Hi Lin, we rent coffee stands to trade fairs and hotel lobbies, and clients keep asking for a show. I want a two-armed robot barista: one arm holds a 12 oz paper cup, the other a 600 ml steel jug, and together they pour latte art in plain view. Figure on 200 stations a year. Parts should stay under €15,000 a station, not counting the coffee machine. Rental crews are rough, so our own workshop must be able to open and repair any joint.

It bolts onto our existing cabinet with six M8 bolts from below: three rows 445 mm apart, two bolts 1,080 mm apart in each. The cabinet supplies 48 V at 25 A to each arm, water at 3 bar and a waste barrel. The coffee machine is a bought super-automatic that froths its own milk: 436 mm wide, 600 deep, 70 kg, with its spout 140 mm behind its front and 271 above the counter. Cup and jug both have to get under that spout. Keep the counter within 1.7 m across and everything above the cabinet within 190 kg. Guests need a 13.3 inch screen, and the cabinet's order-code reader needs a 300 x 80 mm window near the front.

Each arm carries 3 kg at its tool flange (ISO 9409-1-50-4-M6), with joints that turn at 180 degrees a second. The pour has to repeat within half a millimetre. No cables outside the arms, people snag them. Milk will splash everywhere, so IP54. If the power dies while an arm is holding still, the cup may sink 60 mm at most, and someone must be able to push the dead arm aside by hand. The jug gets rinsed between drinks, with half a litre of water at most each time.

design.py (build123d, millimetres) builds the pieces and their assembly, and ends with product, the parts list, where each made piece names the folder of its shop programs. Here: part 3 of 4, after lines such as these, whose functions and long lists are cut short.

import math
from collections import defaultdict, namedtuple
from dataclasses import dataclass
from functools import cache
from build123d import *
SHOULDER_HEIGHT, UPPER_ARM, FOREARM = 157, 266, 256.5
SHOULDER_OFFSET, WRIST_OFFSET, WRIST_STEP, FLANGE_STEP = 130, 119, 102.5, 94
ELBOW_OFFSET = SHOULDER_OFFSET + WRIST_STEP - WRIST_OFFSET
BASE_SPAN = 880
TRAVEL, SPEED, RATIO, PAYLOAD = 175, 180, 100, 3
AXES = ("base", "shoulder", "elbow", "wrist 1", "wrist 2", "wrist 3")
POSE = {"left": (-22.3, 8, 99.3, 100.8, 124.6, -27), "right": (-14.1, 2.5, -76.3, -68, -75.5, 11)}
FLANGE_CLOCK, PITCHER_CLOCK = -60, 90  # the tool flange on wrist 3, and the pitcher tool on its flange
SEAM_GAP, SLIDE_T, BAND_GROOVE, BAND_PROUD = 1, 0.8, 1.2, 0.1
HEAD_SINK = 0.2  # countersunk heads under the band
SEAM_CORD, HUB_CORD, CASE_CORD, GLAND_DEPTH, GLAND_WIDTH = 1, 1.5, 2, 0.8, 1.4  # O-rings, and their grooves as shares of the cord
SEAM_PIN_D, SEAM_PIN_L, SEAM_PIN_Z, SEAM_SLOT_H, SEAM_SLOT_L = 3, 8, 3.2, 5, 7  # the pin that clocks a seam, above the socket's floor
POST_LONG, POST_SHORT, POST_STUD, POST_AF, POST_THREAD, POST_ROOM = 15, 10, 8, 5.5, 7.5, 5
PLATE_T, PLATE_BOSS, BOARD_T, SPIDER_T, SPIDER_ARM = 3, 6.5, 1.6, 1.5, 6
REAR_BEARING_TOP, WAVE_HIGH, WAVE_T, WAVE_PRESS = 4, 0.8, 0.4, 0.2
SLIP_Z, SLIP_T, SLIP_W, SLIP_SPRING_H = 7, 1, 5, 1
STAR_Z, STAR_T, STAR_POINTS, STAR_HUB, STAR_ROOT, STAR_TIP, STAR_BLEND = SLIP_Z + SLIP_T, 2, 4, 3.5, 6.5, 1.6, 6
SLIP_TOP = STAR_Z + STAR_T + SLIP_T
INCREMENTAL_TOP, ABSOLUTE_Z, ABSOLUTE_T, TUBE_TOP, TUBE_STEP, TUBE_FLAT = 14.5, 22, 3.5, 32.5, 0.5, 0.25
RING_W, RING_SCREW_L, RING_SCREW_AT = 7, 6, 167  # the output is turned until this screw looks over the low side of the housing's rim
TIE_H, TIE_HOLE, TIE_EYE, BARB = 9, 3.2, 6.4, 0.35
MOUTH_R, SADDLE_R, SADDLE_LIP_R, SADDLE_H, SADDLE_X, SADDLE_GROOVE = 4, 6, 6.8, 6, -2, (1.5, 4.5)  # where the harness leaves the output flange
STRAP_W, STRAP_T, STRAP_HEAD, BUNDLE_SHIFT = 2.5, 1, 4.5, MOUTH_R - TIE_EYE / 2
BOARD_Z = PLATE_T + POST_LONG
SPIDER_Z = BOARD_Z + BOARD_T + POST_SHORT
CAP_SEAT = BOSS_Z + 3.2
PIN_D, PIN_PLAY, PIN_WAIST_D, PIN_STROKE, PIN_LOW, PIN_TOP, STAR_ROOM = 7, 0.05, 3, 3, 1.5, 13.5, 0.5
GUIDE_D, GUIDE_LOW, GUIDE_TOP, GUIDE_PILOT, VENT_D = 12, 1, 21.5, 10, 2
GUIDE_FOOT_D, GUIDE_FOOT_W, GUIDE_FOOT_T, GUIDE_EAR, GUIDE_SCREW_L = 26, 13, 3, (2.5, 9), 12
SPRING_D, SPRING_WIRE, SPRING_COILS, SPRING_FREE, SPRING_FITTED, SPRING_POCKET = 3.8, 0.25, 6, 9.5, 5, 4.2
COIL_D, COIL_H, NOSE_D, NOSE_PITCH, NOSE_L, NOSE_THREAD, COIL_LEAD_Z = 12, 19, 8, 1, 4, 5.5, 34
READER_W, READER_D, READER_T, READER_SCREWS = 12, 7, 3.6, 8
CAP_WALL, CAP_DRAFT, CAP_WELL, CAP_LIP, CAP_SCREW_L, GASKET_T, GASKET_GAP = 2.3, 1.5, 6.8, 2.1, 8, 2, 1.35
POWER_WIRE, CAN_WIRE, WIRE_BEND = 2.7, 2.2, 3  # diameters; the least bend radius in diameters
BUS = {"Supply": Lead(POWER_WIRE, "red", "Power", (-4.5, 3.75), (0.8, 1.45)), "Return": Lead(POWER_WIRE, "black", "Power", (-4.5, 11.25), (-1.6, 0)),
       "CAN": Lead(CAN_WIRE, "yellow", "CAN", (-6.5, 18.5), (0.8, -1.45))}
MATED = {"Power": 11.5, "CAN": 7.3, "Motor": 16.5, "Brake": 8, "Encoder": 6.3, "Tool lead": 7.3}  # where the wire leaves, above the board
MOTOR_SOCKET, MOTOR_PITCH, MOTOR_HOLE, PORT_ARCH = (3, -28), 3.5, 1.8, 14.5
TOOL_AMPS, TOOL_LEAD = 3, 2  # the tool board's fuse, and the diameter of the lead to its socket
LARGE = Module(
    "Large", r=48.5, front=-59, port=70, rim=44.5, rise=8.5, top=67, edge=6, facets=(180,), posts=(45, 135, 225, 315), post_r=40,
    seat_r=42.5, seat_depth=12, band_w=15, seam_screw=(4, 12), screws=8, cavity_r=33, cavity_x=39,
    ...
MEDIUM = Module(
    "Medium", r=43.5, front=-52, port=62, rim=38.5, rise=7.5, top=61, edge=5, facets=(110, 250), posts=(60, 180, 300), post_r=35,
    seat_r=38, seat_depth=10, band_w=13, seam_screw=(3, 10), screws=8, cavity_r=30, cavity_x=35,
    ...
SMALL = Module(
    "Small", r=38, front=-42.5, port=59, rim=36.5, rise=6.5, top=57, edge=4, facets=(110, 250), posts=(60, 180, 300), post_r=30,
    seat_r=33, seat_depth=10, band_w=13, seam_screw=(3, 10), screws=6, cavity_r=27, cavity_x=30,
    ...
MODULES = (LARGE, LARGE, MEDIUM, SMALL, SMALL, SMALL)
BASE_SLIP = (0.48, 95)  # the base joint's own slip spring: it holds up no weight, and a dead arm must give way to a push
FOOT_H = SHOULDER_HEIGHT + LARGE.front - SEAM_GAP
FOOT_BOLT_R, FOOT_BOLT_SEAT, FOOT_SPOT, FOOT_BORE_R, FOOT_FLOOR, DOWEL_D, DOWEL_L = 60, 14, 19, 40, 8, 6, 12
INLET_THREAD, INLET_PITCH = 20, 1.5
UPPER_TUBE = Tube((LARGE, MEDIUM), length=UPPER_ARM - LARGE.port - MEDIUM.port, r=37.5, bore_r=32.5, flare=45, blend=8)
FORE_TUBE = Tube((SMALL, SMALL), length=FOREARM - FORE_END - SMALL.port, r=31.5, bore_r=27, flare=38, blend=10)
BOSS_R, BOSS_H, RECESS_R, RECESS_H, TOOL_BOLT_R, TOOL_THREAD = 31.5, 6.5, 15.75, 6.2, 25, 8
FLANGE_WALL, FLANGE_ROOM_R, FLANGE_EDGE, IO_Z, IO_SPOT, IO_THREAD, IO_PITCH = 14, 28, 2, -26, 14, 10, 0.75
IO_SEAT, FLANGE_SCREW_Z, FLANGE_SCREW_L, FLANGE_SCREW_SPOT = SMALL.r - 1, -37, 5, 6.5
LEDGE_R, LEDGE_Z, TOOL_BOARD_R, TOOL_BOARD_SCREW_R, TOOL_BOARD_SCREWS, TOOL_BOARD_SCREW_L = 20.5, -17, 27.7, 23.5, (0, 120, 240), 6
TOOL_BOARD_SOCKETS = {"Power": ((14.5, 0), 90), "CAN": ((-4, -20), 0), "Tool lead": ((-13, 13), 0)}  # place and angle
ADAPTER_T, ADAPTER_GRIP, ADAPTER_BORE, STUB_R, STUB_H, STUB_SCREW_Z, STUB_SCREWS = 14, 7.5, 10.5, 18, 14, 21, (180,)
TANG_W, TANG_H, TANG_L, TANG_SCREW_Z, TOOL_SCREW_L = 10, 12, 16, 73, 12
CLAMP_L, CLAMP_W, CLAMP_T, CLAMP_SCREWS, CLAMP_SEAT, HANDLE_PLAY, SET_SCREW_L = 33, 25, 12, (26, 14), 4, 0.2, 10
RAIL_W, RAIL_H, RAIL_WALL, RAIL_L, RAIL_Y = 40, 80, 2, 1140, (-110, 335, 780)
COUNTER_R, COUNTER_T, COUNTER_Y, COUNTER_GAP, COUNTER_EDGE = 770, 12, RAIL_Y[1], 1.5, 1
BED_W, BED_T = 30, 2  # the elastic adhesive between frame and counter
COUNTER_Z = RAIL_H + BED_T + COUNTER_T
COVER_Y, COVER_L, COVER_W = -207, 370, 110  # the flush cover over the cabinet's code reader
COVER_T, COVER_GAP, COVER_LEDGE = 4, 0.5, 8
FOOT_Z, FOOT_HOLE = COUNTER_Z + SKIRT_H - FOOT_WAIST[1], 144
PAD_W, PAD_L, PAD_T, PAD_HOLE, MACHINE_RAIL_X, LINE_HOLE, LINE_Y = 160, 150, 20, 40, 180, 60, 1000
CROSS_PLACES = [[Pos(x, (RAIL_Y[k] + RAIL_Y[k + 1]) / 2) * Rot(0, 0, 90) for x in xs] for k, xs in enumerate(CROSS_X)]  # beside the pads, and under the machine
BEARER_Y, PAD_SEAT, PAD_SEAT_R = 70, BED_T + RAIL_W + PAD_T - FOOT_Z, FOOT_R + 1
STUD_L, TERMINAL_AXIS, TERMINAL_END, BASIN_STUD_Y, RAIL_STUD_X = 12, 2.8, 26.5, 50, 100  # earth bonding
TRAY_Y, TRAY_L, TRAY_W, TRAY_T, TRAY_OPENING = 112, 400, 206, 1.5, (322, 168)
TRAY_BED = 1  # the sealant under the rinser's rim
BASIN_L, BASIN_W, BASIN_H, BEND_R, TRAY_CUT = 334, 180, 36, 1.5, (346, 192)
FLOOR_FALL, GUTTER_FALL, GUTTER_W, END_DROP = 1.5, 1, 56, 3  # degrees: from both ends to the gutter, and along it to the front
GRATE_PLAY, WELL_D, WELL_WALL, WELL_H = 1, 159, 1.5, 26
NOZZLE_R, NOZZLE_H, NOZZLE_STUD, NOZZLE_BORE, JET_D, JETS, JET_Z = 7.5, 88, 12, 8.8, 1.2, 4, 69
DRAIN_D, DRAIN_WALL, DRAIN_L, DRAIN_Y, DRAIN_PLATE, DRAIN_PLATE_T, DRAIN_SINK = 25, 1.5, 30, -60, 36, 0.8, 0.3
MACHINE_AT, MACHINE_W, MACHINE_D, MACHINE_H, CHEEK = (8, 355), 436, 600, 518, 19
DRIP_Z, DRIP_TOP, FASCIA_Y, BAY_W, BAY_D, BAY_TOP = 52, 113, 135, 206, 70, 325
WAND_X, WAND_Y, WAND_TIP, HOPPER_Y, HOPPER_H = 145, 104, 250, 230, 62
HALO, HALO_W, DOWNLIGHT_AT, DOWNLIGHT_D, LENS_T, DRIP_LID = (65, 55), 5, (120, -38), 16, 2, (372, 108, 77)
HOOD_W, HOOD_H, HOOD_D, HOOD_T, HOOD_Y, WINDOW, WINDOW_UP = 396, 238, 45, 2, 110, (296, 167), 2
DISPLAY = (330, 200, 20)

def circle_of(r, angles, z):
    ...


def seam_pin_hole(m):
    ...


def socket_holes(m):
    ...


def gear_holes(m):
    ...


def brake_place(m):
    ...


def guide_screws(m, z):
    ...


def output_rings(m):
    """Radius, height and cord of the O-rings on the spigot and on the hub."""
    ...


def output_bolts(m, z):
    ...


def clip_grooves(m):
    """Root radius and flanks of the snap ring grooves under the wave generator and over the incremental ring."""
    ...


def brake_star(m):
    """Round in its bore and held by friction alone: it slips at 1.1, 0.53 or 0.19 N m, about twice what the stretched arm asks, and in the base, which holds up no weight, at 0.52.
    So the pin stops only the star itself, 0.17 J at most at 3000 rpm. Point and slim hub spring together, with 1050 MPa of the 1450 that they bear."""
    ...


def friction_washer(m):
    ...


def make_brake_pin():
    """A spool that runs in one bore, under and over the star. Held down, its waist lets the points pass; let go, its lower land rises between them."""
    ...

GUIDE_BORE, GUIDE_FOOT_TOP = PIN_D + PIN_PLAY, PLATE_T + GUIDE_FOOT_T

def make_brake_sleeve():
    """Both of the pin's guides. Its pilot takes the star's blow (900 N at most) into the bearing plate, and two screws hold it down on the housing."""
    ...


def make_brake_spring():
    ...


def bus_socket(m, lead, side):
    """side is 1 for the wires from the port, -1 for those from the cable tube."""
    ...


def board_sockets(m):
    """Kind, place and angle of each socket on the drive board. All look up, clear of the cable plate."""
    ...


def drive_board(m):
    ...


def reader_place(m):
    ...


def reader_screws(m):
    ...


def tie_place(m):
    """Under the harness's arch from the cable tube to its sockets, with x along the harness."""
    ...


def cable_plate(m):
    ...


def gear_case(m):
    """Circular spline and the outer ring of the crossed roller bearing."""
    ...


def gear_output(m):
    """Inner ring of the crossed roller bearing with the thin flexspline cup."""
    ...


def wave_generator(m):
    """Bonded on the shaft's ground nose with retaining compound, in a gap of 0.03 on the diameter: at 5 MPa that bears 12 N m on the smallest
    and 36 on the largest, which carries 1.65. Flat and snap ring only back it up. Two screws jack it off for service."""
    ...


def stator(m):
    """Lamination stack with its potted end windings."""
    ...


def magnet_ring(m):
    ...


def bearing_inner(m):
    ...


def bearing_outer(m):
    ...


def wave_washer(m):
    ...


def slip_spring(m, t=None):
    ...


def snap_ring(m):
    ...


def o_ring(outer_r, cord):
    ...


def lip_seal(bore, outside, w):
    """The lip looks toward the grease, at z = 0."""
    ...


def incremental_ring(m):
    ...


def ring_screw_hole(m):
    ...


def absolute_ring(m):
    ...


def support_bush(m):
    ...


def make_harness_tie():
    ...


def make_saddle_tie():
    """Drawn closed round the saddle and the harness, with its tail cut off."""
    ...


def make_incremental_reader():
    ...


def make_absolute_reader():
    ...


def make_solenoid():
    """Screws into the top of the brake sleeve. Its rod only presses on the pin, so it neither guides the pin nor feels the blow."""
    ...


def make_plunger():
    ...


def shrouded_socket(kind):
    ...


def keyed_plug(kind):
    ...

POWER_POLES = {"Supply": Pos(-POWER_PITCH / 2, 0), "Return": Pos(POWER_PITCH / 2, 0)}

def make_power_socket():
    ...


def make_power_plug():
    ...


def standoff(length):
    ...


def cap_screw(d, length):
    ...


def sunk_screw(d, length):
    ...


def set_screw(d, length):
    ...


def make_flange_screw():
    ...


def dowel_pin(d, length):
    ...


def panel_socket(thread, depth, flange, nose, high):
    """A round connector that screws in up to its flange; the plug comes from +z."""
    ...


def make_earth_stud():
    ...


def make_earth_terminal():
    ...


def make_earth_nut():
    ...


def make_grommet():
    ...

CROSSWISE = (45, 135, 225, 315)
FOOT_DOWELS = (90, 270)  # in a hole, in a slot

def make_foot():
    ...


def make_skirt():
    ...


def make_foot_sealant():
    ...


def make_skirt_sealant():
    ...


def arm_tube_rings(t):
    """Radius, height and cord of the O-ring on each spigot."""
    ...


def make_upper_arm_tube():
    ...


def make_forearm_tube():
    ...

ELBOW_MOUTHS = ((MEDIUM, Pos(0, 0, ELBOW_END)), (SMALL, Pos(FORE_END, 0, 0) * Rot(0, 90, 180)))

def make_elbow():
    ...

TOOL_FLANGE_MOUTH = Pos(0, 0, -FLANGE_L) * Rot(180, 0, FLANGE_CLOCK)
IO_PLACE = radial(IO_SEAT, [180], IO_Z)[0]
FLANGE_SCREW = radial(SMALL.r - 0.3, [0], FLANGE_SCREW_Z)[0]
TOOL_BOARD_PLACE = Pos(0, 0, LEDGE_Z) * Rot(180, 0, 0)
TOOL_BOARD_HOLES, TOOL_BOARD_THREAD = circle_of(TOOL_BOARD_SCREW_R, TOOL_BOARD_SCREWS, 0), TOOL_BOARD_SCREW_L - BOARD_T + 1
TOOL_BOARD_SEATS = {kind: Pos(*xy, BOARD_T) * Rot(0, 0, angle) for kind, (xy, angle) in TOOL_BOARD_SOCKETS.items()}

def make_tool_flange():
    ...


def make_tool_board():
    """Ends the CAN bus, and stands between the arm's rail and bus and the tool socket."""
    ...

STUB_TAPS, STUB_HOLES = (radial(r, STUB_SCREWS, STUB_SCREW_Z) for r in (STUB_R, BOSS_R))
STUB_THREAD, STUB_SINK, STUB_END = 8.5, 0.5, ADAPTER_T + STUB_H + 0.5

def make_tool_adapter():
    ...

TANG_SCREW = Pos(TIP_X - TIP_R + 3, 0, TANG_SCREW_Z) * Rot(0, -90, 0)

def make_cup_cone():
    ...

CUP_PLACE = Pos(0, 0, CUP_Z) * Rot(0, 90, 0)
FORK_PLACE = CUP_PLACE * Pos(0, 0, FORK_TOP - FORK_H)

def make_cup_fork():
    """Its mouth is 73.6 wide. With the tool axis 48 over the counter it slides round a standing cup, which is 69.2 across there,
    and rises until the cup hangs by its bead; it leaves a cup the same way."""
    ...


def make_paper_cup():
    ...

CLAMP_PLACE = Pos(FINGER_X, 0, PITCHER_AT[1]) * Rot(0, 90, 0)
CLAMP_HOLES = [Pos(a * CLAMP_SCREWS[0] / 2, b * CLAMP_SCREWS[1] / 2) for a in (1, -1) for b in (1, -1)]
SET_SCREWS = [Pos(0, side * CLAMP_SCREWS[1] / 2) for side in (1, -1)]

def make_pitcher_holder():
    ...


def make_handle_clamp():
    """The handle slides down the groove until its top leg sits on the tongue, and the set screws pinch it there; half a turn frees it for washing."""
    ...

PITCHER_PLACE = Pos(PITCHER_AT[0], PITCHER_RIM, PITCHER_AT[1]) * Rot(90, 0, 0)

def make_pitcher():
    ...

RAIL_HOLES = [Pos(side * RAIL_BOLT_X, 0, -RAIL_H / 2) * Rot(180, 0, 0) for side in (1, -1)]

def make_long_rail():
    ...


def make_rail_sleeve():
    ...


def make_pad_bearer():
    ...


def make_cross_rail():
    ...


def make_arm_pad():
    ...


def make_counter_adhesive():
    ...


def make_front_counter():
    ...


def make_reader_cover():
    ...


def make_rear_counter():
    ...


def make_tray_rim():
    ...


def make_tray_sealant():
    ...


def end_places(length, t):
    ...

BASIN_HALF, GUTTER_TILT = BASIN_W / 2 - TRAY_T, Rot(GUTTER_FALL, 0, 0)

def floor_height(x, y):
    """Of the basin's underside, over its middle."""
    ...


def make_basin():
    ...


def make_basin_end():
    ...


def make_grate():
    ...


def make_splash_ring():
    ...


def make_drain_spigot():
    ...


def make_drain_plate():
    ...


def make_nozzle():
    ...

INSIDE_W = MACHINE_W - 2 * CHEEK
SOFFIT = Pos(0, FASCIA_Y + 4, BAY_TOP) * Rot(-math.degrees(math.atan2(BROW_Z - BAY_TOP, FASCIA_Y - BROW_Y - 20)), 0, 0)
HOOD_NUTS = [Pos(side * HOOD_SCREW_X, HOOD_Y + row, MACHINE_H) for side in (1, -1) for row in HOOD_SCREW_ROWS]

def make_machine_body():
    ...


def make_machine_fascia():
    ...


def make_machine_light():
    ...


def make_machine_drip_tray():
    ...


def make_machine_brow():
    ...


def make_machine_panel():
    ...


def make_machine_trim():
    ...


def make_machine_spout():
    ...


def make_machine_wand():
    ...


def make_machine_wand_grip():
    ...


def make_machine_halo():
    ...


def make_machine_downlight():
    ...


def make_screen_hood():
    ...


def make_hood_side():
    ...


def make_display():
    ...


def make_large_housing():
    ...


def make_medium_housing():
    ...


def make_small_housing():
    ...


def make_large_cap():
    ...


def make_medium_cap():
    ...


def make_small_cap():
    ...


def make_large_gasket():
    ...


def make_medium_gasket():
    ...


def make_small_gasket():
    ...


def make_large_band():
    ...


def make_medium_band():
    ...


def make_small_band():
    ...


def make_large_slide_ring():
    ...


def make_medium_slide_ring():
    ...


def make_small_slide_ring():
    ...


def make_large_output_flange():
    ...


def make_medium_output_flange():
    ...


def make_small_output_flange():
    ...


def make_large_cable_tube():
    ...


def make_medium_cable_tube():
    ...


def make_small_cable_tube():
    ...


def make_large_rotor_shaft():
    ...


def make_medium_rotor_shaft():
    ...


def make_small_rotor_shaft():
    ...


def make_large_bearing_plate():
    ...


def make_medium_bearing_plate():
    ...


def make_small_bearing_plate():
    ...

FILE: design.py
def make_large_brake_star():
    return brake_star(LARGE)


def make_medium_brake_star():
    return brake_star(MEDIUM)


def make_small_brake_star():
    return brake_star(SMALL)


def make_large_friction_washer():
    return friction_washer(LARGE)


def make_medium_friction_washer():
    return friction_washer(MEDIUM)


def make_small_friction_washer():
    return friction_washer(SMALL)


def make_large_drive_board():
    return drive_board(LARGE)


def make_medium_drive_board():
    return drive_board(MEDIUM)


def make_small_drive_board():
    return drive_board(SMALL)


def make_large_cable_plate():
    return cable_plate(LARGE)


def make_medium_cable_plate():
    return cable_plate(MEDIUM)


def make_small_cable_plate():
    return cable_plate(SMALL)


# ================================================================ layout
places, bodies = defaultdict(list), defaultdict(list, frame=[])
joins, joints, couples, followers, drives, springs, stops, cables, tools, order = ([] for _ in range(10))
UP, DOWN, OUT = (0, 0, 1), (0, 0, -1), (1, 0, 0)
WORLD = Location()


def put(name, at, body):
    """Places the next copy of a piece on a body, and gives its name."""
    places[name].append(at)
    bodies[body].append(copy := f"{name}-{len(places[name])}")
    return copy


def spot(at, point=(0, 0, 0)):
    return [round(v, 3) for v in (at * Pos(point)).position]


def way(at, direction=UP):
    return [round(v, 6) for v in (at * Pos(Vector(direction).normalized())).position - at.position]


def step(copies, at=WORLD, direction=UP, travel=130):
    return {"put": copies if isinstance(copies, list) else [copies], "from": way(at, direction), "travel": travel}


def group(name, steps, at=WORLD, direction=UP, travel=130):
    """Builds the steps aside, then puts them in as one."""
    return [{"group": name, "steps": steps}, step(f"@{name}", at, direction, travel)]


def screw(kind, d, length):
    return f"{kind} screw M{d}x{length}"


def close_seam(m, mouth, body):
    """A ring of radial self-sealing screws, and the band that is stretched over them and the seam."""
    heads = [mouth * at * Pos(0, 0, -HEAD_SINK) for at in socket_holes(m)]
    steps = [step(put(screw("Sunk", *m.seam_screw), at, body), at, travel=16) for at in heads]
    # The band is stretched over the limb and snaps into its groove
    return steps + [{"put": [put(f"{m.name} band", mouth, body)], "in_place": "opened"}]


def pin_seam(m, mouth, socket, body):
    """Presses the clocking pin through a socket's wall."""
    at = mouth * seam_pin_hole(m) * Pos(0, 0, -SEAM_PIN_L)
    joins.append([pin := put("Seam pin", at, body), socket, "press"])
    return step(pin, at, travel=12)


def stretch_ring(name, at, z, body):
    """Opens an O-ring over its spigot and lets it into the groove at z."""
    return {"put": [put(name, at * Pos(0, 0, z), body)], "in_place": "opened"}


def build_tube(name, t, at, body):
    """An arm tube with its O-rings goes into the socket at."""
    tube = put(name, at, body)
    rings = [stretch_ring(f"{m.name} seam O-ring", at, z, body) for m, (_, z, _) in zip(t.ends, arm_tube_rings(t))]
    return group(f"{body} tube", [step(tube), *rings], at, travel=20)


def run(body, at, *points):
    """Cable points, each a place and a direction in the frame at."""
    return [[body, spot(at, point), way(at, direction)] for point, direction in points]


def backward(points):
    return [[body, point, [-v for v in direction]] for body, point, direction in points[::-1]]


def hairpin(start, end, z):
    """Up at start, over, and down at end."""
    across = (end[0] - start[0], end[1] - start[1], 0)
    apex = ((start[0] + end[0]) / 2, (start[1] + end[1]) / 2, z + math.hypot(*across) / 2)
    return ((*start, z), UP), (apex, across), ((*end, z), DOWN)


def bridge(start, end, z, bend):
    """Up at start, level across, and down at end."""
    a, b = Vector(*start, z), Vector(*end, z)
    across = (b - a).normalized() * bend
    return (a, UP), (a + across + (0, 0, bend), across), (b - across + (0, 0, bend), across), (b, DOWN)


def cable(d, colour, through):
    cables.append({"d": d, "finish": f"{colour} rubber", "through": through})


def wire_module(m, at, case):
    """Lays the motor, brake and encoder leads, each up to the back of its plug."""
    board, plug = m.deck + BOARD_Z + BOARD_T, {kind: xy for kind, xy, _ in board_sockets(m)}
    turn, low, winding, riser = Rot(0, 0, m.leads_at), m.stack_z + m.stack + 1.2, m.stator_r - 1.8, m.riser_r - 1
    for k in (-1, 0, 1):
        y, pole = (k if m is LARGE else -k) * m.phase_wire, (MOTOR_SOCKET[0] + k * MOTOR_PITCH, MOTOR_SOCKET[1])
        arch = bridge(spot(turn, (m.riser_r, y, 0))[:2], pole, board + MATED["Motor"] + 0.5 + (k + 1) * m.phase_wire, WIRE_BEND * m.phase_wire)
        cable(m.phase_wire, "orange", run(case, at * turn, ((winding, y, low), OUT), ((riser, y, low + riser - winding), UP))
              + run(case, at, *arch, ((*pole, board + MATED["Motor"]), DOWN)))
    coil = Vector(spot(brake_place(m), (0, 0, m.deck + COIL_LEAD_Z)))
    outward = (Vector(*plug["Brake"], coil.Z) - coil).normalized()
    cable(1.5, "blue", run(case, at, (coil + outward * COIL_D / 2, outward), ((*plug["Brake"], board + MATED["Brake"]), DOWN)))
    r, top = math.hypot(*plug["Encoder"]), board + MATED["Encoder"]
    cable(0.8, "white", run(case, at * Rot(0, 0, m.encoder_at), ((m.reader_r + READER_D / 2, 0, m.deck + SPIDER_Z - READER_T / 2), OUT),
                            ((r - 3, 0, top + 3), OUT), ((r, 0, top), DOWN)))


def through_tube(m, kind, at, out_at, case, out):
    """A harness wire from its plug through the tie, down the cable tube and over the saddle."""
    lead, tie, eye = BUS[kind], tie_place(m), m.deck + SPIDER_Z + SPIDER_T + TIE_H
    (u, v), plug, back = lead.lay, Vector(bus_socket(m, lead, -1)), m.deck + BOARD_Z + BOARD_T + MATED[lead.plug]
    inward, bend = (Vector(spot(tie, (2.5, v, 0))) - plug).normalized(), eye - u - back
    return (run(case, at, (plug + (0, 0, back), UP), (plug + inward * bend + (0, 0, eye - u), inward))
            + run(case, at * tie, ((0, v, eye - u), (-1, 0, 0)), ((u - m.tie_r, v, eye - m.tie_r), DOWN))
            + run(out, out_at, ((-u, -v, m.gear_seat), DOWN), *(((-u - BUNDLE_SHIFT, -v, m.flange_z - z), DOWN) for z in (0, SADDLE_H))))


def through_port(m, kind, at, case):
    """A harness wire from its plug down past the flat edges of board and bearing plate, and out of the side port."""
    lead, x, bend = BUS[kind], m.cavity_x + 1.5, WIRE_BEND * POWER_WIRE
    (u, v), plug = lead.lay, bus_socket(m, lead, 1)
    return run(case, at, *hairpin(plug, (x, plug[1] - PORT_ARCH), m.deck + BOARD_Z + BOARD_T + MATED[lead.plug]),
               ((x + 1.6 + u, -v, u + BUNDLE_SHIFT + bend), DOWN), ((x + 1.6 + u + bend, -v, u + BUNDLE_SHIFT), OUT))


def to_tool_board(kind, saddle, board, body):
    """A harness wire from the last saddle to its plug, in a slack loop that lets the tool flange be plugged in before it is closed."""
    lead, bend = BUS[kind], WIRE_BEND * POWER_WIRE
    start, pole = Vector(spot(board.inverse() * Pos(saddle))), (TOOL_BOARD_SEATS[lead.plug] * POWER_POLES.get(kind, WORLD)).position
    span = Vector(pole.X - start.X, pole.Y - start.Y)
    knee = start + span / 2 + span.normalized().rotate(Axis.Z, 90 if kind == "Return" else -90) * math.sqrt(4 * bend ** 2 - span.length ** 2 / 4)
    top = BOARD_T + MATED["Power"]
    return run(body, board, (Vector(start.X, start.Y, top), DOWN), (((start.X + knee.X) / 2, (start.Y + knee.Y) / 2, top - bend), knee - start),
               *hairpin((knee.X, knee.Y), (pole.X, pole.Y), top), *[((pole.X, pole.Y, BOARD_T + MATED[lead.plug]), DOWN)] * (lead.plug != "Power"))


BUS_PLUGS = 4  # the first sockets of a drive board: power and CAN, in and out


def plugged(plug, socket):
    return [plug, socket, "snap" if plug.startswith("Power") else "press"]

def build_module(m, name, at, out_at, case, out):
    """One joint module: at is the frame of its housing, on the body case; out_at that of its output, on the body out."""
    rotor, star, pin, plunger = (f"{name} {body}" for body in ("rotor", "brake star", "brake pin", "plunger"))
    deck = at * Pos(0, 0, m.deck)
    brake, spider, clocked = deck * brake_place(m), deck * Pos(0, 0, SPIDER_Z), at * Rot(0, 0, RING_SCREW_AT)

    def part(piece, place, body=case):
        return put(f"{m.name} {piece}", place, body)

    def posts(piece, z):
        return [put(piece, deck * post * Rot(0, 0, a), case) for post, a in zip(circle_of(m.post_r, m.posts, z), m.posts)]

    shell, seal, coils = part("housing", at), part("shaft seal", at * Pos(0, 0, m.web + 0.5)), part("stator", at * Pos(0, 0, m.stack_z))
    shaft, magnets = part("rotor shaft", at, rotor), part("magnet ring", at * Pos(0, 0, m.stack_z), rotor)
    front, rear = ([part("bearing inner ring", at * Pos(0, 0, z), rotor), part("bearing outer ring", at * Pos(0, 0, z))] for z in (m.front_bearing, m.rear_bearing))
    gear = [part("reducer case", at), part("reducer output", out_at, out), part("wave generator", at * Pos(0, 0, m.wave_z), rotor)]
    clips = [part("snap ring", at * Pos(0, 0, top), rotor) for _, _, top in clip_grooves(m)]
    gear_screws = [put(screw("Cap", 3, m.gear_screw), at * hole * Pos(0, 0, m.gear_flange - 3.3), case) for hole in gear_holes(m)]
    flange, tube = part("output flange", out_at, out), part("cable tube", clocked, out)
    tail_seal = part("tail seal", out_at * Pos(0, 0, m.gear_seat) * Rot(180, 0, 0), out)
    rings = [stretch_ring(f"{m.name} {where} O-ring", out_at, z, out) for where, (_, z, _) in zip(("seam", "hub"), output_rings(m))]
    flange_screws = [put(screw("Cap", *m.output_screw), out_at * hole, out) for hole in output_bolts(m, m.output_z - m.flange_grip)]
    clutch = [part(piece, deck * Pos(0, 0, z), star if piece == "brake star" else rotor) for piece, z in (
        ("friction washer", SLIP_Z), ("brake star", STAR_Z), ("friction washer", STAR_Z + STAR_T), ("base slip spring" if name.endswith(" base") else "slip spring", SLIP_TOP), ("incremental ring", 0))]
    code = clocked * Pos(0, 0, m.deck + ABSOLUTE_Z)
    code_ring, code_screw = part("absolute ring", code, out), code * ring_screw_hole(m) * Pos(0, 0, RING_SCREW_L - RING_W)
    solenoid, stop_pin = [put("Solenoid", brake, case), put("Solenoid plunger", brake, plunger)], put("Brake pin", brake, pin)
    sleeve, spring = put("Brake sleeve", brake, case), put("Brake spring", brake * Pos(0, 0, GUIDE_LOW), case)
    strap = put("Saddle tie", out_at * Pos(0, 0, m.flange_z - sum(SADDLE_GROOVE) / 2), out)
    board, counter = part("drive board", deck * Pos(0, 0, BOARD_Z)), put("Incremental reader", deck * Pos(m.incremental_x, 0, BOARD_Z), case)
    seats = [(kind, deck * Pos(*xy, BOARD_Z + BOARD_T) * Rot(0, 0, angle)) for kind, xy, angle in board_sockets(m)]
    sockets, plugs = ([put(f"{kind} {half}", seat, case) for kind, seat in seats] for half in ("socket", "plug"))
    plate, bush = part("cable plate", spider), part("support bush", spider * Pos(0, 0, SPIDER_T))
    tie = put("Harness tie", spider * tie_place(m) * Pos(0, 0, SPIDER_T), case)
    steps = [
        step(shell), pin_seam(m, at * m.mouth, shell, case), step(seal, at, DOWN), step(coils, at),

        *group(f"{name} rotor", [step(shaft), step(magnets, at), step(front, at, DOWN), step(rear, at)], at),
        step(part("wave washer", deck * Pos(0, 0, REAR_BEARING_TOP)), at), step(part("bearing plate", deck), at), step(posts("Long standoff", PLATE_T), at),
        step(gear[2], at, DOWN), step(clips[0], at, DOWN),
        *group(f"{name} reducer", [step(gear[:2]), step(part("case O-ring", at * Pos(0, 0, m.web - CASE_CORD / 2)), at)], at, DOWN), step(gear_screws, at, DOWN, 30),
        *(step(piece, at) for piece in clutch), step(clips[1], at),
        *group(f"{name} output", [step(flange), step(tube, at), step(tail_seal, at), *rings], at, DOWN, 140), step(flange_screws, at, DOWN, 30),
        step(sleeve, at), step([put(screw("Cap", 3, GUIDE_SCREW_L), deck * hole, case) for hole in guide_screws(m, GUIDE_FOOT_TOP)], at),
        step(spring, at), step(stop_pin, at), step(solenoid, at),
        *group(f"{name} drive", [step(board), step(counter, at, DOWN), step(sockets, at, travel=15)], at), step(posts("Short standoff", BOARD_Z + BOARD_T), at),
        step(code_ring, at), step(put("Ring screw", code_screw, out), code_screw, travel=45),
        *group(f"{name} cable plate", [step(plate), step([bush, tie], at), step(put("Absolute reader", spider * reader_place(m), case), at, DOWN),
                                       step([put(screw("Cap", 2, 5), spider * hole * Pos(0, 0, SPIDER_T), case) for hole in reader_screws(m)], at)], at),
        step(posts("Short standoff", SPIDER_Z + SPIDER_T), at), step(plugs[BUS_PLUGS:], at, travel=30), {"put": [strap], "in_place": "tied"},
        step(part("slide ring", at * Pos(0, 0, m.front - (SEAM_GAP + SLIDE_T) / 2), out), at, DOWN)]
    cover = [step(plugs[:BUS_PLUGS], at, travel=30), step(part("gasket", at * m.seam.location), at, travel=30), step(part("cap", at), at, travel=35),
             step(posts("Sealing screw", CAP_SEAT), at, travel=30)]
    joins.extend([[coils, shell, "glue"], [seal, shell, "press"], [magnets, shaft, "glue"], [front[0], shaft, "press"], [rear[0], shaft, "press"],
                  *([clip, shaft, "snap"] for clip in clips), [tube, flange, "glue"], [tail_seal, flange, "press"],
                  [gear[2], shaft, "glue"], [strap, flange, "tie"], [bush, plate, "snap"], [tie, plate, "snap"],
                  *([piece, board, "solder"] for piece in (counter, *sockets)), *map(plugged, plugs, sockets)])
    joints.append({"name": rotor, "type": "hinge", "on": case, "moves": rotor, "at": spot(at), "axis": way(at)})
    joints.append({"name": star, "type": "hinge", "on": rotor, "moves": star, "at": spot(deck), "axis": way(at), "holds_by": clutch[1:3]})
    # The powered coil holds the pin down against its spring
    stroke = {"type": "slide", "on": case, "at": spot(brake), "axis": way(at), "range": [0, PIN_STROKE]}
    joints.extend([{"name": plunger, "moves": plunger, **stroke, "holds_by": solenoid}, {"name": pin, "moves": pin, **stroke}])
    followers.append({"joint": pin, "between": [stop_pin, solenoid[1]], "toward": 1})
    springs.append({"copy": spring, "from": [case, spot(brake, (0, 0, GUIDE_LOW))], "to": [pin, spot(brake, (0, 0, GUIDE_LOW + SPRING_FITTED))]})
    stops.extend({"joint": plunger, "at": end, "between": solenoid} for end in (0, PIN_STROKE))
    drives.append({"joint": name, "by": [coils, magnets], "rated": m.torque[0], "peak": m.torque[1], "speed": SPEED, "brake": True})
    wire_module(m, at, case)
    return steps, cover, gear


def arm_frames(side, pose):
    """Frames of the foot, of the six housings and of the six outputs, in a pose."""
    foot = Pos((1 if side == "right" else -1) * BASE_SPAN / 2, 0, FOOT_Z)
    o1 = foot * Pos(0, 0, SHOULDER_HEIGHT)
    j1 = o1 * Rot(0, 0, 90 + pose[0])
    o2 = j1 * Pos(SHOULDER_OFFSET, 0, 0) * Rot(0, 90, 0)
    j2 = o2 * Rot(0, 0, 180 + pose[1])
    j3 = j2 * Pos(UPPER_ARM, 0, 0) * Rot(0, 0, 180)
    o3 = j3 * Rot(0, 0, 180 + pose[2])
    housings, outputs = [j1, j2, j3, o3 * Pos(FOREARM, 0, -ELBOW_OFFSET) * Rot(0, 180, 0)], [o1, o2, o3]
    for angle in pose[3:]:
        outputs.append(housings[-1] * Rot(0, 0, angle))
        housings.append(outputs[-1] * Pos(0, 0, -WRIST_STEP) * Rot(0, -90, 0))
    return foot, housings[:6], outputs


def fit_tool_board(side, hand, body):
    """The board on its ledge in the tool flange, then the tool socket and the three plugs."""
    at = hand * TOOL_BOARD_PLACE
    board = put("Tool board", at, body)
    sockets, plugs = ([put(f"{kind} {half}", at * seat, body) for kind, seat in TOOL_BOARD_SEATS.items()] for half in ("socket", "plug"))
    joins.extend([*([socket, board, "solder"] for socket in sockets), *map(plugged, plugs, sockets)])
    x, z, bend, plug = IO_THREAD - IO_SEAT, LEDGE_Z - IO_Z, WIRE_BEND * TOOL_LEAD, TOOL_BOARD_SOCKETS["Tool lead"][0]
    cable(TOOL_LEAD, "grey", run(body, at, ((x, 0, z), OUT), *hairpin((x + bend, 0), plug, z + bend), ((*plug, BOARD_T + MATED["Tool lead"]), DOWN)))
    return [*group(f"{side} tool board", [step(board), step(sockets, at, travel=15)], at, travel=50),
            step([put(screw("Cap", 3, TOOL_BOARD_SCREW_L), at * hole * Pos(0, 0, BOARD_T), body) for hole in TOOL_BOARD_HOLES], at, travel=50),
            step(put("Tool socket", hand * IO_PLACE, body), hand * IO_PLACE, travel=25), step(plugs, at, travel=50)]


def build_arm(side):
    """Bolts an arm to its pad; gives the frame of its tool flange and the body that carries the tool."""
    foot, j, o = arm_frames(side, POSE[side])
    links = ["frame", *(f"{side} {link}" for link in ("turret", "upper arm", "forearm", "inner wrist", "outer wrist", "hand"))]
    modules, covers, tube, port = [], [], [], []
    for k, (m, axis, angle) in enumerate(zip(MODULES, AXES, POSE[side])):
        name, turns_housing = f"{side} {axis}", k < 2
        case, out = (links[k + 1], links[k]) if turns_housing else links[k:k + 2]
        joints.append({"name": name, "type": "hinge", "on": links[k], "moves": links[k + 1], "at": spot(j[k]), "axis": way(j[k]),
                       "range": [round(-TRAVEL - angle, 1), round(TRAVEL - angle, 1)]})
        steps, cover, gear = build_module(m, name, j[k], o[k], case, out)
        couples.append({"follows": f"{name} rotor", "drive": name, "ratio": RATIO if turns_housing else -RATIO, "between": [gear[2], gear[1]], "unit": True})
        modules.append((f"{name} module", steps))
        covers.append(cover)
        tube.append({kind: through_tube(m, kind, j[k], o[k], case, out) for kind in BUS})
        port.append({kind: through_port(m, kind, j[k], case) for kind in BUS})
    mouth = [at * m.mouth for at, m in zip(j, MODULES)]
    elbow, hand = o[2] * Pos(0, 0, -ELBOW_OFFSET), o[5] * Pos(0, 0, -FLANGE_STEP) * Rot(180, 0, FLANGE_CLOCK)
    elbow_in, elbow_out = (elbow * at for _, at in ELBOW_MOUTHS)
    bend, stand, flange = put("Elbow", elbow, links[3]), put("Foot", foot, "frame"), put("Tool flange", hand, links[6])
    forearm = [step(bend), *(pin_seam(m, elbow * at, bend, links[3]) for m, at in ELBOW_MOUTHS),
               *build_tube("Forearm tube", FORE_TUBE, elbow_out, links[3]), *close_seam(SMALL, elbow_out, links[3])]
    bed, skirt, bead = (put(piece, Pos(foot.position.X, 0, COUNTER_Z), "frame") for piece in ("Skirt sealant", "Skirt", "Foot sealant"))
    board = hand * TOOL_BOARD_PLACE
    dowels = [put("Dowel", foot * at, "frame") for at in circle_of(FOOT_BOLT_R, FOOT_DOWELS, -DOWEL_L / 2)]
    order.extend([
        step(dowels, travel=50),
        *group(f"{side} foot", [step(stand), pin_seam(LARGE, foot * Pos(0, 0, FOOT_H), stand, "frame"),
                                step(put("Base connector", foot * Rot(180, 0, 0), "frame"), direction=DOWN, travel=20)], travel=70),
        step([put(screw("Cap", 8, 25), foot * at, "frame") for at in circle_of(FOOT_BOLT_R, CROSSWISE, FOOT_BOLT_SEAT)]),
        {"put": [bed], "in_place": "poured"}, step(skirt), {"put": [bead], "in_place": "poured"},
        *group(f"{side} arm", [
            *group(*modules[0]),
            *group(*modules[1], mouth[0], travel=20), *close_seam(LARGE, mouth[0], links[1]),
            *build_tube("Upper arm tube", UPPER_TUBE, mouth[1], links[2]), *close_seam(LARGE, mouth[1], links[2]),
            *group(*modules[2], mouth[1], travel=20), *close_seam(MEDIUM, mouth[2], links[2]), *covers[1],
            *group(f"{side} forearm", forearm, elbow_in, DOWN, 20), *close_seam(MEDIUM, elbow_in, links[3]),
            *group(*modules[3], elbow_out, travel=20), *close_seam(SMALL, mouth[3], links[3]), *covers[2],
            *group(*modules[4], mouth[4], DOWN, 20), *close_seam(SMALL, mouth[4], links[4]), *covers[3],
            *group(*modules[5], mouth[5], DOWN, 20), *close_seam(SMALL, mouth[5], links[5]), *covers[4],
            *group(f"{side} flange", [step(flange), pin_seam(SMALL, hand * TOOL_FLANGE_MOUTH, flange, links[6]),
                                      step(put("Flange screw", hand * FLANGE_SCREW, links[6]), hand * FLANGE_SCREW, travel=10),
                                      *fit_tool_board(side, hand, links[6])], hand, travel=20),
            *close_seam(SMALL, hand * TOOL_FLANGE_MOUTH, links[6]), *covers[5]], travel=20),
        *close_seam(LARGE, foot * Pos(0, 0, FOOT_H), "frame"), *covers[0]])
    joins.extend([dowel, f"Arm pad-{len(places['Foot'])}", "press"] for dowel in dowels)
    joins.extend([[bed, "Front counter-1", "glue"], [skirt, bed, "glue"], [bead, skirt, "glue"], [bead, stand, "glue"]])
    tools.append({"on": flange, "at": spot(hand), "payload_kg": PAYLOAD})
    for kind, (d, colour, *_, (u, v)) in BUS.items():
        tubes, ports = ([wires[kind] for wires in ways] for ways in (tube, port))
        for through in (tubes[0] + run("frame", foot, ((-u, -v, FOOT_FLOOR + 4), DOWN)), ports[0] + backward(tubes[1]), ports[1] + backward(ports[2]),
                        tubes[2] + run(links[3], elbow, ((SMALL.r, -v, -u), OUT)) + backward(ports[3]), tubes[3] + backward(ports[4]),
                        tubes[4] + backward(ports[5]), tubes[5] + to_tool_board(kind, tubes[5][-1][1], board, links[6])):
            cable(d, colour, through)
    return hand, links[6]


def fit_tool(name, steps, hand, body):
    """Screws the adapter to the flange, over the dowel in the flange's H7 hole, and the tool onto the adapter's stub."""
    dowel, adapter = put("Dowel", hand * Pos(TOOL_BOLT_R, 0, -DOWEL_L / 2), body), put("Tool adapter", hand, body)
    order.extend([step(dowel, hand, travel=15), step(adapter, hand, travel=15),
                  step([put(screw("Cap", 6, 14), hand * at, body) for at in circle_of(TOOL_BOLT_R, CROSSWISE, ADAPTER_GRIP)], hand, travel=80),
                  *group(name, steps, hand, travel=20),
                  *[step(put(screw("Sunk", 4, 20), hand * at * Pos(0, 0, -STUB_SINK), body), hand * at, travel=25) for at in STUB_HOLES]])


def bond(piece, at):
    """An earth stud with its lead, which runs on to the cabinet's earth bar."""
    stud, eye = put("Earth stud", at, "frame"), at * Pos(0, 0, 1)
    joins.append([stud, piece, "weld"])
    x, y, _ = spot(eye, (TERMINAL_END + 30, 0, TERMINAL_AXIS))
    cable(4, "green", run("frame", eye, ((TERMINAL_END, 0, TERMINAL_AXIS), OUT)) + run("frame", WORLD, ((x, y, 5), DOWN)))
    return [step(copy, at, travel=20) for copy in (stud, put("Earth terminal", eye, "frame"), put("Earth nut", eye * Pos(0, 0, 1), "frame"))]


def build_counter():
    """The welded frame with both arm pads, the counter halves bonded to it, and the rinser."""
    rails = [put("Long rail", Pos(0, y, RAIL_H / 2), "frame") for y in RAIL_Y]
    order.append(step(rails[0]))
    bays = [[put("Cross rail", Pos(0, 0, RAIL_H / 2) * at, "frame") for at in bay] for bay in CROSS_PLACES]
    for k, cross in enumerate(bays):
        joins.extend([copy, rail, "weld"] for copy in cross for rail in rails[k:k + 2])  # MAG fillets
        order.extend([step(cross), step(rails[k + 1])])
    sleeves = [put("Rail sleeve", Pos(0, y, RAIL_H / 2) * at, "frame") for y in RAIL_Y for at in RAIL_HOLES]
    bearers = [put("Pad bearer", Pos(side * BASE_SPAN / 2, y, BED_T + RAIL_W / 2), "frame") for side in (-1, 1) for y in (-BEARER_Y, BEARER_Y)]
    pads = [put("Arm pad", Pos(side * BASE_SPAN / 2, 0, FOOT_Z), "frame") for side in (-1, 1)]
    joins.extend([sleeve, rails[k // 2], "weld"] for k, sleeve in enumerate(sleeves))
    for k, bearer in enumerate(bearers):
        joins.extend([[pads[k // 2], f"Cross rail-{k + 1}", "weld"], [pads[k // 2], bearer, "weld"], *([bearer, f"Cross rail-{k // 2 * 2 + n}", "weld"] for n in (1, 2))])
    halves = [put(half, Pos(0, COUNTER_Y, RAIL_H + BED_T), "frame") for half in ("Front counter", "Rear counter")]
    bed = put("Counter adhesive", Pos(0, 0, RAIL_H), "frame")
    joins.extend([bed, other, "glue"] for other in rails + bays[0] + bays[1] + halves)  # the halves lie on shims until it has cured; it also fills their seam
    seal, tray = put("Tray sealant", Pos(0, TRAY_Y, COUNTER_Z), "frame"), Pos(0, TRAY_Y, COUNTER_Z + TRAY_BED)
    floor, face = tray * Pos(0, 0, -BASIN_H), tray * Pos(0, 0, TRAY_T)
    sump = floor * Pos(0, DRAIN_Y, floor_height(0, -BASIN_HALF) + TRAY_T - DRAIN_SINK - DRAIN_PLATE_T)
    rim, basin, drain = put("Tray rim", tray, "frame"), put("Basin", floor, "frame"), put("Drain spigot", sump * Pos(0, 0, -DRAIN_L), "frame")
    grate, well = put("Grate", face * Rot(180, 0, 0), "frame"), put("Splash ring", tray * Pos(0, 0, -WELL_H), "frame")
    nozzle = put("Nozzle", floor * Pos(0, 0, TRAY_T + floor_height(0, NOZZLE_R)), "frame")
    ends = [put("Basin end", floor * Pos(0, 0, -END_DROP) * Rot(0, 0, 90) * at, "frame") for at in end_places(BASIN_W, TRAY_T)]
    grommet, outlet = put("Grommet", Pos(0, LINE_Y, COUNTER_Z), "frame"), put("Drain plate", sump, "frame")
    cover = put("Reader cover", Pos(0, COVER_Y, COUNTER_Z - COVER_T), "frame")
    joins.append([cover, halves[0], "glue"])  # silicone, which also fills the gap round it
    joins.extend([end, other, "weld"] for end in ends for other in (basin, rim))
    joins.append([grommet, halves[1], "rests"])  # its ribs, which grip the hole, are left off
    joins.extend([*([piece, basin, "weld"] for piece in (rim, nozzle, outlet)), [outlet, ends[0], "weld"], [drain, outlet, "weld"],
                  [well, grate, "weld"], [seal, halves[0], "glue"], [rim, seal, "glue"], [grate, basin, "rests"]])  # TIG
    order.extend([step(sleeves), step(bearers), step(pads), *bond(rails[1], Pos(RAIL_STUD_X, COUNTER_Y - RAIL_W / 2, RAIL_H / 2) * Rot(90, 0, 0)),
                  {"put": [bed], "in_place": "poured"}, step(halves), step(grommet), step(cover), {"put": [seal], "in_place": "poured"},
                  *group("rinser", [step(basin), step(ends), step(outlet), step(drain, direction=DOWN), step(nozzle), step(rim),
                                    *bond(basin, floor * GUTTER_TILT * Pos(0, BASIN_STUD_Y) * Rot(180, 0, 0))]),
                  *group("grate", [step(grate), step(well, direction=DOWN)])])


def build_machine():
    """The espresso machine, with the customer screen on top."""
    at = Pos(*MACHINE_AT, COUNTER_Z)
    parts = [put(f"Machine {name}", at, "frame") for name in ("body", "drip tray", "brow", "panel", "trim")]
    parts += [put("Machine spout", at * Pos(0, FASCIA_Y + 5, BAY_TOP), "frame"), put("Machine halo", at * SOFFIT, "frame"),
              put("Machine wand grip", at * Pos(-WAND_X, WAND_Y), "frame")]
    for side in (1, -1):
        parts += [put("Machine fascia", at * Pos(side * ((INSIDE_W + BAY_W) / 4 + 2.5), FASCIA_Y, DRIP_TOP), "frame"),
                  put("Machine light", at * Pos(side * (BAY_W / 2 + 2.5), FASCIA_Y, DRIP_TOP), "frame"), put("Machine wand", at * Pos(side * WAND_X, WAND_Y), "frame"),
                  put("Machine downlight", at * SOFFIT * Pos(side * DOWNLIGHT_AT[0], DOWNLIGHT_AT[1]), "frame")]
    front = at * Pos(0, HOOD_Y, MACHINE_H + HOOD_H / 2) * Rot(-90, 0, 0)
    hood, display = put("Screen hood", front, "frame"), put("Display", front * Pos(0, -WINDOW_UP, HOOD_T), "frame")
    sides, screws = [put("Hood side", front * side, "frame") for side in end_places(HOOD_W, HOOD_T)], [put(screw("Cap", 6, 14), at * nut * Pos(0, 0, HOOD_T), "frame") for nut in HOOD_NUTS]
    joins.extend([[parts[0], "Rear counter-1", "rests"], [display, hood, "glue"], *([side, hood, "weld"] for side in sides)])  # the display's bezel on acrylic foam tape
    order.extend([step(parts, travel=50), *group("hood", [step(hood), step(sides, front)]), {"put": screws, "path": [[0, 0, 20], [0, 50, 0], [0, 0, HOOD_H]]}, step(display, front, travel=50)])
    hole, lid = LINE_Y - MACHINE_AT[1], MACHINE_H + HOPPER_H + 5
    cable(9, "black", run("frame", at, ((-20, MACHINE_D, 60), (0, 1, 0)), ((-20, hole, 15), DOWN), ((-20, hole, -60), DOWN)))
    cable(8, "blue", run("frame", at, ((-8, MACHINE_D, 80), (0, 1, 0)), ((-8, hole + 14, 20), DOWN), ((-8, hole + 14, -60), DOWN)))  # the machine's water hose
    cable(8, "white", run("frame", at, ((16, MACHINE_D, 80), (0, 1, 0)), ((16, hole, 30), DOWN), ((16, hole, -60), DOWN)))  # its milk hose from the cabinet's fridge
    cable(6, "grey", run("frame", at, ((-6, MACHINE_D, 45), (0, 1, 0)), ((-6, hole - 16, 15), DOWN), ((-6, hole - 16, -60), DOWN)))
    cable(6, "black", run("frame", at, ((4, HOOD_Y + HOOD_T + DISPLAY[2], lid), (0, 1, 0)), ((4, MACHINE_D, lid), (0, 1, 0)), ((4, hole, MACHINE_H), DOWN), ((4, hole, -60), DOWN)))


def build_station():
    build_counter()
    hand, body = build_arm("left")
    cone, fork = put("Cup cone", hand, body), put("Cup fork", hand * FORK_PLACE, body)
    fit_tool("cup tool", [step(cone), step(fork, hand, travel=25), step(put("Tool screw", hand * TANG_SCREW, body), hand * TANG_SCREW, travel=25)], hand, body)
    cup = put("Paper cup", hand * CUP_PLACE, body)
    joins.append([cup, fork, "rests"])
    order.append(step(cup, hand, OUT, 120))
    hand, body = build_arm("right")
    tool = hand * Rot(0, 0, PITCHER_CLOCK)
    clamp = tool * CLAMP_PLACE
    jaw, pitcher = put("Handle clamp", clamp, body), put("Pitcher", tool * PITCHER_PLACE, body)
    fit_tool("pitcher tool", [step(jaw), step(pitcher, clamp, (0, -1, 0), 130),
                              step(put("Pitcher holder", tool, body), hand, DOWN, 60),
                              step([put("Tool screw", clamp * at * Pos(0, 0, CLAMP_SEAT), body) for at in CLAMP_HOLES], clamp, travel=20),
                              step([put("Set screw", clamp * at * Pos(0, 0, SET_SCREW_L - HANDLE_PLAY), body) for at in SET_SCREWS], clamp, travel=20)], hand, body)
    build_machine()


def copies(name, piece):
    return [at * piece for at in places[name]]


if __name__ == "__main__":
    build_station()
    assembly = Compound(children=[
        *copies("Long rail", make_long_rail()),  # Long rail
        *copies("Cross rail", make_cross_rail()),  # Cross rail
        *copies("Rail sleeve", make_rail_sleeve()),  # Rail sleeve
        *copies("Pad bearer", make_pad_bearer()),  # Pad bearer
        *copies("Arm pad", make_arm_pad()),  # Arm pad
        *copies("Counter adhesive", make_counter_adhesive()),  # Counter adhesive
        *copies("Front counter", make_front_counter()),  # Front counter
        *copies("Rear counter", make_rear_counter()),  # Rear counter
        *copies("Reader cover", make_reader_cover()),  # Reader cover
        *copies("Tray rim", make_tray_rim()),  # Tray rim
        *copies("Tray sealant", make_tray_sealant()),  # Tray sealant
        *copies("Basin", make_basin()),  # Basin
        *copies("Basin end", make_basin_end()),  # Basin end
        *copies("Drain spigot", make_drain_spigot()),  # Drain spigot
        *copies("Drain plate", make_drain_plate()),  # Drain plate
        *copies("Grate", make_grate()),  # Grate
        *copies("Splash ring", make_splash_ring()),  # Splash ring
        *copies("Nozzle", make_nozzle()),  # Nozzle
        *copies("Foot", make_foot()),  # Foot
        *copies("Skirt", make_skirt()),  # Skirt
        *copies("Skirt sealant", make_skirt_sealant()),  # Skirt sealant
        *copies("Foot sealant", make_foot_sealant()),  # Foot sealant
        *copies("Upper arm tube", make_upper_arm_tube()),  # Upper arm tube
        *copies("Elbow", make_elbow()),  # Elbow
        *copies("Forearm tube", make_forearm_tube()),  # Forearm tube
        *copies("Tool flange", make_tool_flange()),  # Tool flange
        *copies("Large housing", make_large_housing()),  # Large housing
        *copies("Large cap", make_large_cap()),  # Large cap
        *copies("Large gasket", make_large_gasket()),  # Large gasket
        *copies("Large band", make_large_band()),  # Large band
        *copies("Large slide ring", make_large_slide_ring()),  # Large slide ring
        *copies("Large output flange", make_large_output_flange()),  # Large output flange
        *copies("Large cable tube", make_large_cable_tube()),  # Large cable tube
        *copies("Large rotor shaft", make_large_rotor_shaft()),  # Large rotor shaft
        *copies("Large bearing plate", make_large_bearing_plate()),  # Large bearing plate
        *copies("Large brake star", make_large_brake_star()),  # Large brake star
        *copies("Large drive board", make_large_drive_board()),  # Large drive board
        *copies("Large cable plate", make_large_cable_plate()),  # Large cable plate
        *copies("Large reducer case", gear_case(LARGE)),  # Large reducer case
        *copies("Large reducer output", gear_output(LARGE)),  # Large reducer output
        *copies("Large wave generator", wave_generator(LARGE)),  # Large wave generator
        *copies("Large stator", stator(LARGE)),  # Large stator

        *copies("Large magnet ring", magnet_ring(LARGE)),  # Large magnet ring
        *copies("Large bearing inner ring", bearing_inner(LARGE)),  # Large bearing inner ring
        *copies("Large bearing outer ring", bearing_outer(LARGE)),  # Large bearing outer ring
        *copies("Large wave washer", wave_washer(LARGE)),  # Large wave washer
        *copies("Large shaft seal", lip_seal(LARGE.bearing[1], *LARGE.seal)),  # Large shaft seal
        *copies("Large incremental ring", incremental_ring(LARGE)),  # Large incremental ring
        *copies("Large absolute ring", absolute_ring(LARGE)),  # Large absolute ring
        *copies("Large support bush", support_bush(LARGE)),  # Large support bush
        *copies("Large friction washer", make_large_friction_washer()),  # Large friction washer
        *copies("Large slip spring", slip_spring(LARGE)),  # Large slip spring
        *copies("Large base slip spring", slip_spring(LARGE, BASE_SLIP[0])),  # Large base slip spring
        *copies("Large snap ring", snap_ring(LARGE)),  # Large snap ring
        *copies("Large tail seal", lip_seal(*LARGE.tail_seal)),  # Large tail seal
        *copies("Large seam O-ring", o_ring(LARGE.seat_r, SEAM_CORD)),  # Large seam O-ring
        *copies("Large hub O-ring", o_ring(LARGE.hub_r, HUB_CORD)),  # Large hub O-ring
        *copies("Large case O-ring", o_ring(LARGE.case_ring_r, CASE_CORD)),  # Large case O-ring
        *copies("Medium housing", make_medium_housing()),  # Medium housing
        *copies("Medium cap", make_medium_cap()),  # Medium cap
        *copies("Medium gasket", make_medium_gasket()),  # Medium gasket
        *copies("Medium band", make_medium_band()),  # Medium band
        *copies("Medium slide ring", make_medium_slide_ring()),  # Medium slide ring
        *copies("Medium output flange", make_medium_output_flange()),  # Medium output flange
        *copies("Medium cable tube", make_medium_cable_tube()),  # Medium cable tube
        *copies("Medium rotor shaft", make_medium_rotor_shaft()),  # Medium rotor shaft
        *copies("Medium bearing plate", make_medium_bearing_plate()),  # Medium bearing plate
        *copies("Medium brake star", make_medium_brake_star()),  # Medium brake star
        *copies("Medium drive board", make_medium_drive_board()),  # Medium drive board
        *copies("Medium cable plate", make_medium_cable_plate()),  # Medium cable plate
        *copies("Medium reducer case", gear_case(MEDIUM)),  # Medium reducer case
        *copies("Medium reducer output", gear_output(MEDIUM)),  # Medium reducer output
        *copies("Medium wave generator", wave_generator(MEDIUM)),  # Medium wave generator
        *copies("Medium stator", stator(MEDIUM)),  # Medium stator

        *copies("Medium magnet ring", magnet_ring(MEDIUM)),  # Medium magnet ring
        *copies("Medium bearing inner ring", bearing_inner(MEDIUM)),  # Medium bearing inner ring
        *copies("Medium bearing outer ring", bearing_outer(MEDIUM)),  # Medium bearing outer ring
        *copies("Medium wave washer", wave_washer(MEDIUM)),  # Medium wave washer
        *copies("Medium shaft seal", lip_seal(MEDIUM.bearing[1], *MEDIUM.seal)),  # Medium shaft seal
        *copies("Medium incremental ring", incremental_ring(MEDIUM)),  # Medium incremental ring
        *copies("Medium absolute ring", absolute_ring(MEDIUM)),  # Medium absolute ring
        *copies("Medium support bush", support_bush(MEDIUM)),  # Medium support bush
        *copies("Medium friction washer", make_medium_friction_washer()),  # Medium friction washer
        *copies("Medium slip spring", slip_spring(MEDIUM)),  # Medium slip spring
        *copies("Medium snap ring", snap_ring(MEDIUM)),  # Medium snap ring
        *copies("Medium tail seal", lip_seal(*MEDIUM.tail_seal)),  # Medium tail seal
        *copies("Medium seam O-ring", o_ring(MEDIUM.seat_r, SEAM_CORD)),  # Medium seam O-ring
        *copies("Medium hub O-ring", o_ring(MEDIUM.hub_r, HUB_CORD)),  # Medium hub O-ring
        *copies("Medium case O-ring", o_ring(MEDIUM.case_ring_r, CASE_CORD)),  # Medium case O-ring
        *copies("Small housing", make_small_housing()),  # Small housing
        *copies("Small cap", make_small_cap()),  # Small cap
        *copies("Small gasket", make_small_gasket()),  # Small gasket
        *copies("Small band", make_small_band()),  # Small band
        *copies("Small slide ring", make_small_slide_ring()),  # Small slide ring
        *copies("Small output flange", make_small_output_flange()),  # Small output flange
        *copies("Small cable tube", make_small_cable_tube()),  # Small cable tube
        *copies("Small rotor shaft", make_small_rotor_shaft()),  # Small rotor shaft
        *copies("Small bearing plate", make_small_bearing_plate()),  # Small bearing plate
        *copies("Small brake star", make_small_brake_star()),  # Small brake star
        *copies("Small drive board", make_small_drive_board()),  # Small drive board

        *copies("Small cable plate", make_small_cable_plate()),  # Small cable plate
        *copies("Small reducer case", gear_case(SMALL)),  # Small reducer case
        *copies("Small reducer output", gear_output(SMALL)),  # Small reducer output
        *copies("Small wave generator", wave_generator(SMALL)),  # Small wave generator
        *copies("Small stator", stator(SMALL)),  # Small stator

        *copies("Small magnet ring", magnet_ring(SMALL)),  # Small magnet ring
        *copies("Small bearing inner ring", bearing_inner(SMALL)),  # Small bearing inner ring
        *copies("Small bearing outer ring", bearing_outer(SMALL)),  # Small bearing outer ring
        *copies("Small wave washer", wave_washer(SMALL)),  # Small wave washer
        *copies("Small shaft seal", lip_seal(SMALL.bearing[1], *SMALL.seal)),  # Small shaft seal
        *copies("Small incremental ring", incremental_ring(SMALL)),  # Small incremental ring
        *copies("Small absolute ring", absolute_ring(SMALL)),  # Small absolute ring
        *copies("Small support bush", support_bush(SMALL)),  # Small support bush
        *copies("Small friction washer", make_small_friction_washer()),  # Small friction washer
        *copies("Small slip spring", slip_spring(SMALL)),  # Small slip spring
        *copies("Small snap ring", snap_ring(SMALL)),  # Small snap ring
        *copies("Small tail seal", lip_seal(*SMALL.tail_seal)),  # Small tail seal
        *copies("Small seam O-ring", o_ring(SMALL.seat_r, SEAM_CORD)),  # Small seam O-ring
        *copies("Small hub O-ring", o_ring(SMALL.hub_r, HUB_CORD)),  # Small hub O-ring
        *copies("Small case O-ring", o_ring(SMALL.case_ring_r, CASE_CORD)),  # Small case O-ring
        *copies("Solenoid plunger", make_plunger()),  # Solenoid plunger
        *copies("Long standoff", standoff(POST_LONG)),  # Long standoff
        *copies("Short standoff", standoff(POST_SHORT)),  # Short standoff
        *copies("Base connector", panel_socket(INLET_THREAD, FOOT_FLOOR + 4, 26, 20, 16)),  # Base connector
        *copies("Tool socket", panel_socket(IO_THREAD, IO_THREAD, IO_SPOT - 1, 12, 8)),  # Tool socket
        *copies("Tool board", make_tool_board()),  # Tool board
        *copies("Tool lead socket", shrouded_socket("Tool lead")),  # Tool lead socket
        *copies("Tool lead plug", keyed_plug("Tool lead")),  # Tool lead plug
        *copies("Earth stud", make_earth_stud()),  # Earth stud
        *copies("Earth terminal", make_earth_terminal()),  # Earth terminal
        *copies("Earth nut", make_earth_nut()),  # Earth nut
        *copies("Grommet", make_grommet()),  # Grommet
        *copies("Solenoid", make_solenoid()),  # Solenoid
        *copies("Brake sleeve", make_brake_sleeve()),  # Brake sleeve
        *copies("Brake pin", make_brake_pin()),  # Brake pin
        *copies("Brake spring", make_brake_spring()),  # Brake spring
        *copies("Incremental reader", make_incremental_reader()),  # Incremental reader
        *copies("Absolute reader", make_absolute_reader()),  # Absolute reader
        *copies("Harness tie", make_harness_tie()),  # Harness tie
        *copies("Saddle tie", make_saddle_tie()),  # Saddle tie
        *copies("Power socket", make_power_socket()),  # Power socket
        *copies("Power plug", make_power_plug()),  # Power plug
        *copies("CAN socket", shrouded_socket("CAN")),  # CAN socket
        *copies("CAN plug", keyed_plug("CAN")),  # CAN plug
        *copies("Motor socket", shrouded_socket("Motor")),  # Motor socket
        *copies("Motor plug", keyed_plug("Motor")),  # Motor plug
        *copies("Brake socket", shrouded_socket("Brake")),  # Brake socket
        *copies("Brake plug", keyed_plug("Brake")),  # Brake plug
        *copies("Encoder socket", shrouded_socket("Encoder")),  # Encoder socket
        *copies("Encoder plug", keyed_plug("Encoder")),  # Encoder plug
        *copies("Dowel", dowel_pin(DOWEL_D, DOWEL_L)),  # Dowel
        *copies("Seam pin", dowel_pin(SEAM_PIN_D, SEAM_PIN_L)),  # Seam pin
        *copies("Flange screw", make_flange_screw()),  # Flange screw
        *copies("Tool adapter", make_tool_adapter()),  # Tool adapter
        *copies("Cup cone", make_cup_cone()),  # Cup cone
        *copies("Cup fork", make_cup_fork()),  # Cup fork
        *copies("Paper cup", make_paper_cup()),  # Paper cup
        *copies("Pitcher holder", make_pitcher_holder()),  # Pitcher holder
        *copies("Handle clamp", make_handle_clamp()),  # Handle clamp
        *copies("Pitcher", make_pitcher()),  # Pitcher
        *copies("Machine body", make_machine_body()),  # Machine body
        *copies("Machine drip tray", make_machine_drip_tray()),  # Machine drip tray
        *copies("Machine brow", make_machine_brow()),  # Machine brow
        *copies("Machine panel", make_machine_panel()),  # Machine panel
        *copies("Machine trim", make_machine_trim()),  # Machine trim
        *copies("Machine spout", make_machine_spout()),  # Machine spout
        *copies("Machine fascia", make_machine_fascia()),  # Machine fascia
        *copies("Machine light", make_machine_light()),  # Machine light
        *copies("Machine wand", make_machine_wand()),  # Machine wand
        *copies("Machine wand grip", make_machine_wand_grip()),  # Machine wand grip
        *copies("Machine halo", make_machine_halo()),  # Machine halo
        *copies("Machine downlight", make_machine_downlight()),  # Machine downlight
        *copies("Screen hood", make_screen_hood()),  # Screen hood
        *copies("Hood side", make_hood_side()),  # Hood side
        *copies("Display", make_display()),  # Display
        *copies("Cap screw M2x5", cap_screw(2, 5)),  # Cap screw M2x5
        *copies("Cap screw M3x6", cap_screw(3, 6)),  # Cap screw M3x6
        *copies("Sealing screw", cap_screw(3, CAP_SCREW_L)),  # Sealing screw
        *copies("Cap screw M3x12", cap_screw(3, 12)),  # Cap screw M3x12
        *copies("Cap screw M3x16", cap_screw(3, 16)),  # Cap screw M3x16
        *copies("Cap screw M3x20", cap_screw(3, 20)),  # Cap screw M3x20
        *copies("Cap screw M4x16", cap_screw(4, 16)),  # Cap screw M4x16
        *copies("Cap screw M6x14", cap_screw(6, 14)),  # Cap screw M6x14
        *copies("Cap screw M8x25", cap_screw(8, 25)),  # Cap screw M8x25
        *copies("Sunk screw M3x10", sunk_screw(3, 10)),  # Sunk screw M3x10
        *copies("Sunk screw M4x12", sunk_screw(4, 12)),  # Sunk screw M4x12
        *copies("Sunk screw M4x20", sunk_screw(4, 20)),  # Sunk screw M4x20
        *copies("Set screw", set_screw(4, SET_SCREW_L)),  # Set screw
        *copies("Ring screw", set_screw(2, RING_SCREW_L)),  # Ring screw
        *copies("Tool screw", cap_screw(3, TOOL_SCREW_L)),  # Tool screw
    ])

    PAINT, ALU, STAINLESS = "#57534e paint", "aluminium 6061-T6", "stainless steel 304"
    A2 = "stainless steel A2"
    ESPRESSO = "super-automatic espresso machine 230 V 2800 W, with milk pump and frother to its spout, remote port, boiler thermostats and thermal fuses"

    def made(name, material, finish, **more):
        return {name: {"folder": name.lower().replace(" ", "_"), "material": material, "finish": finish, **more}}
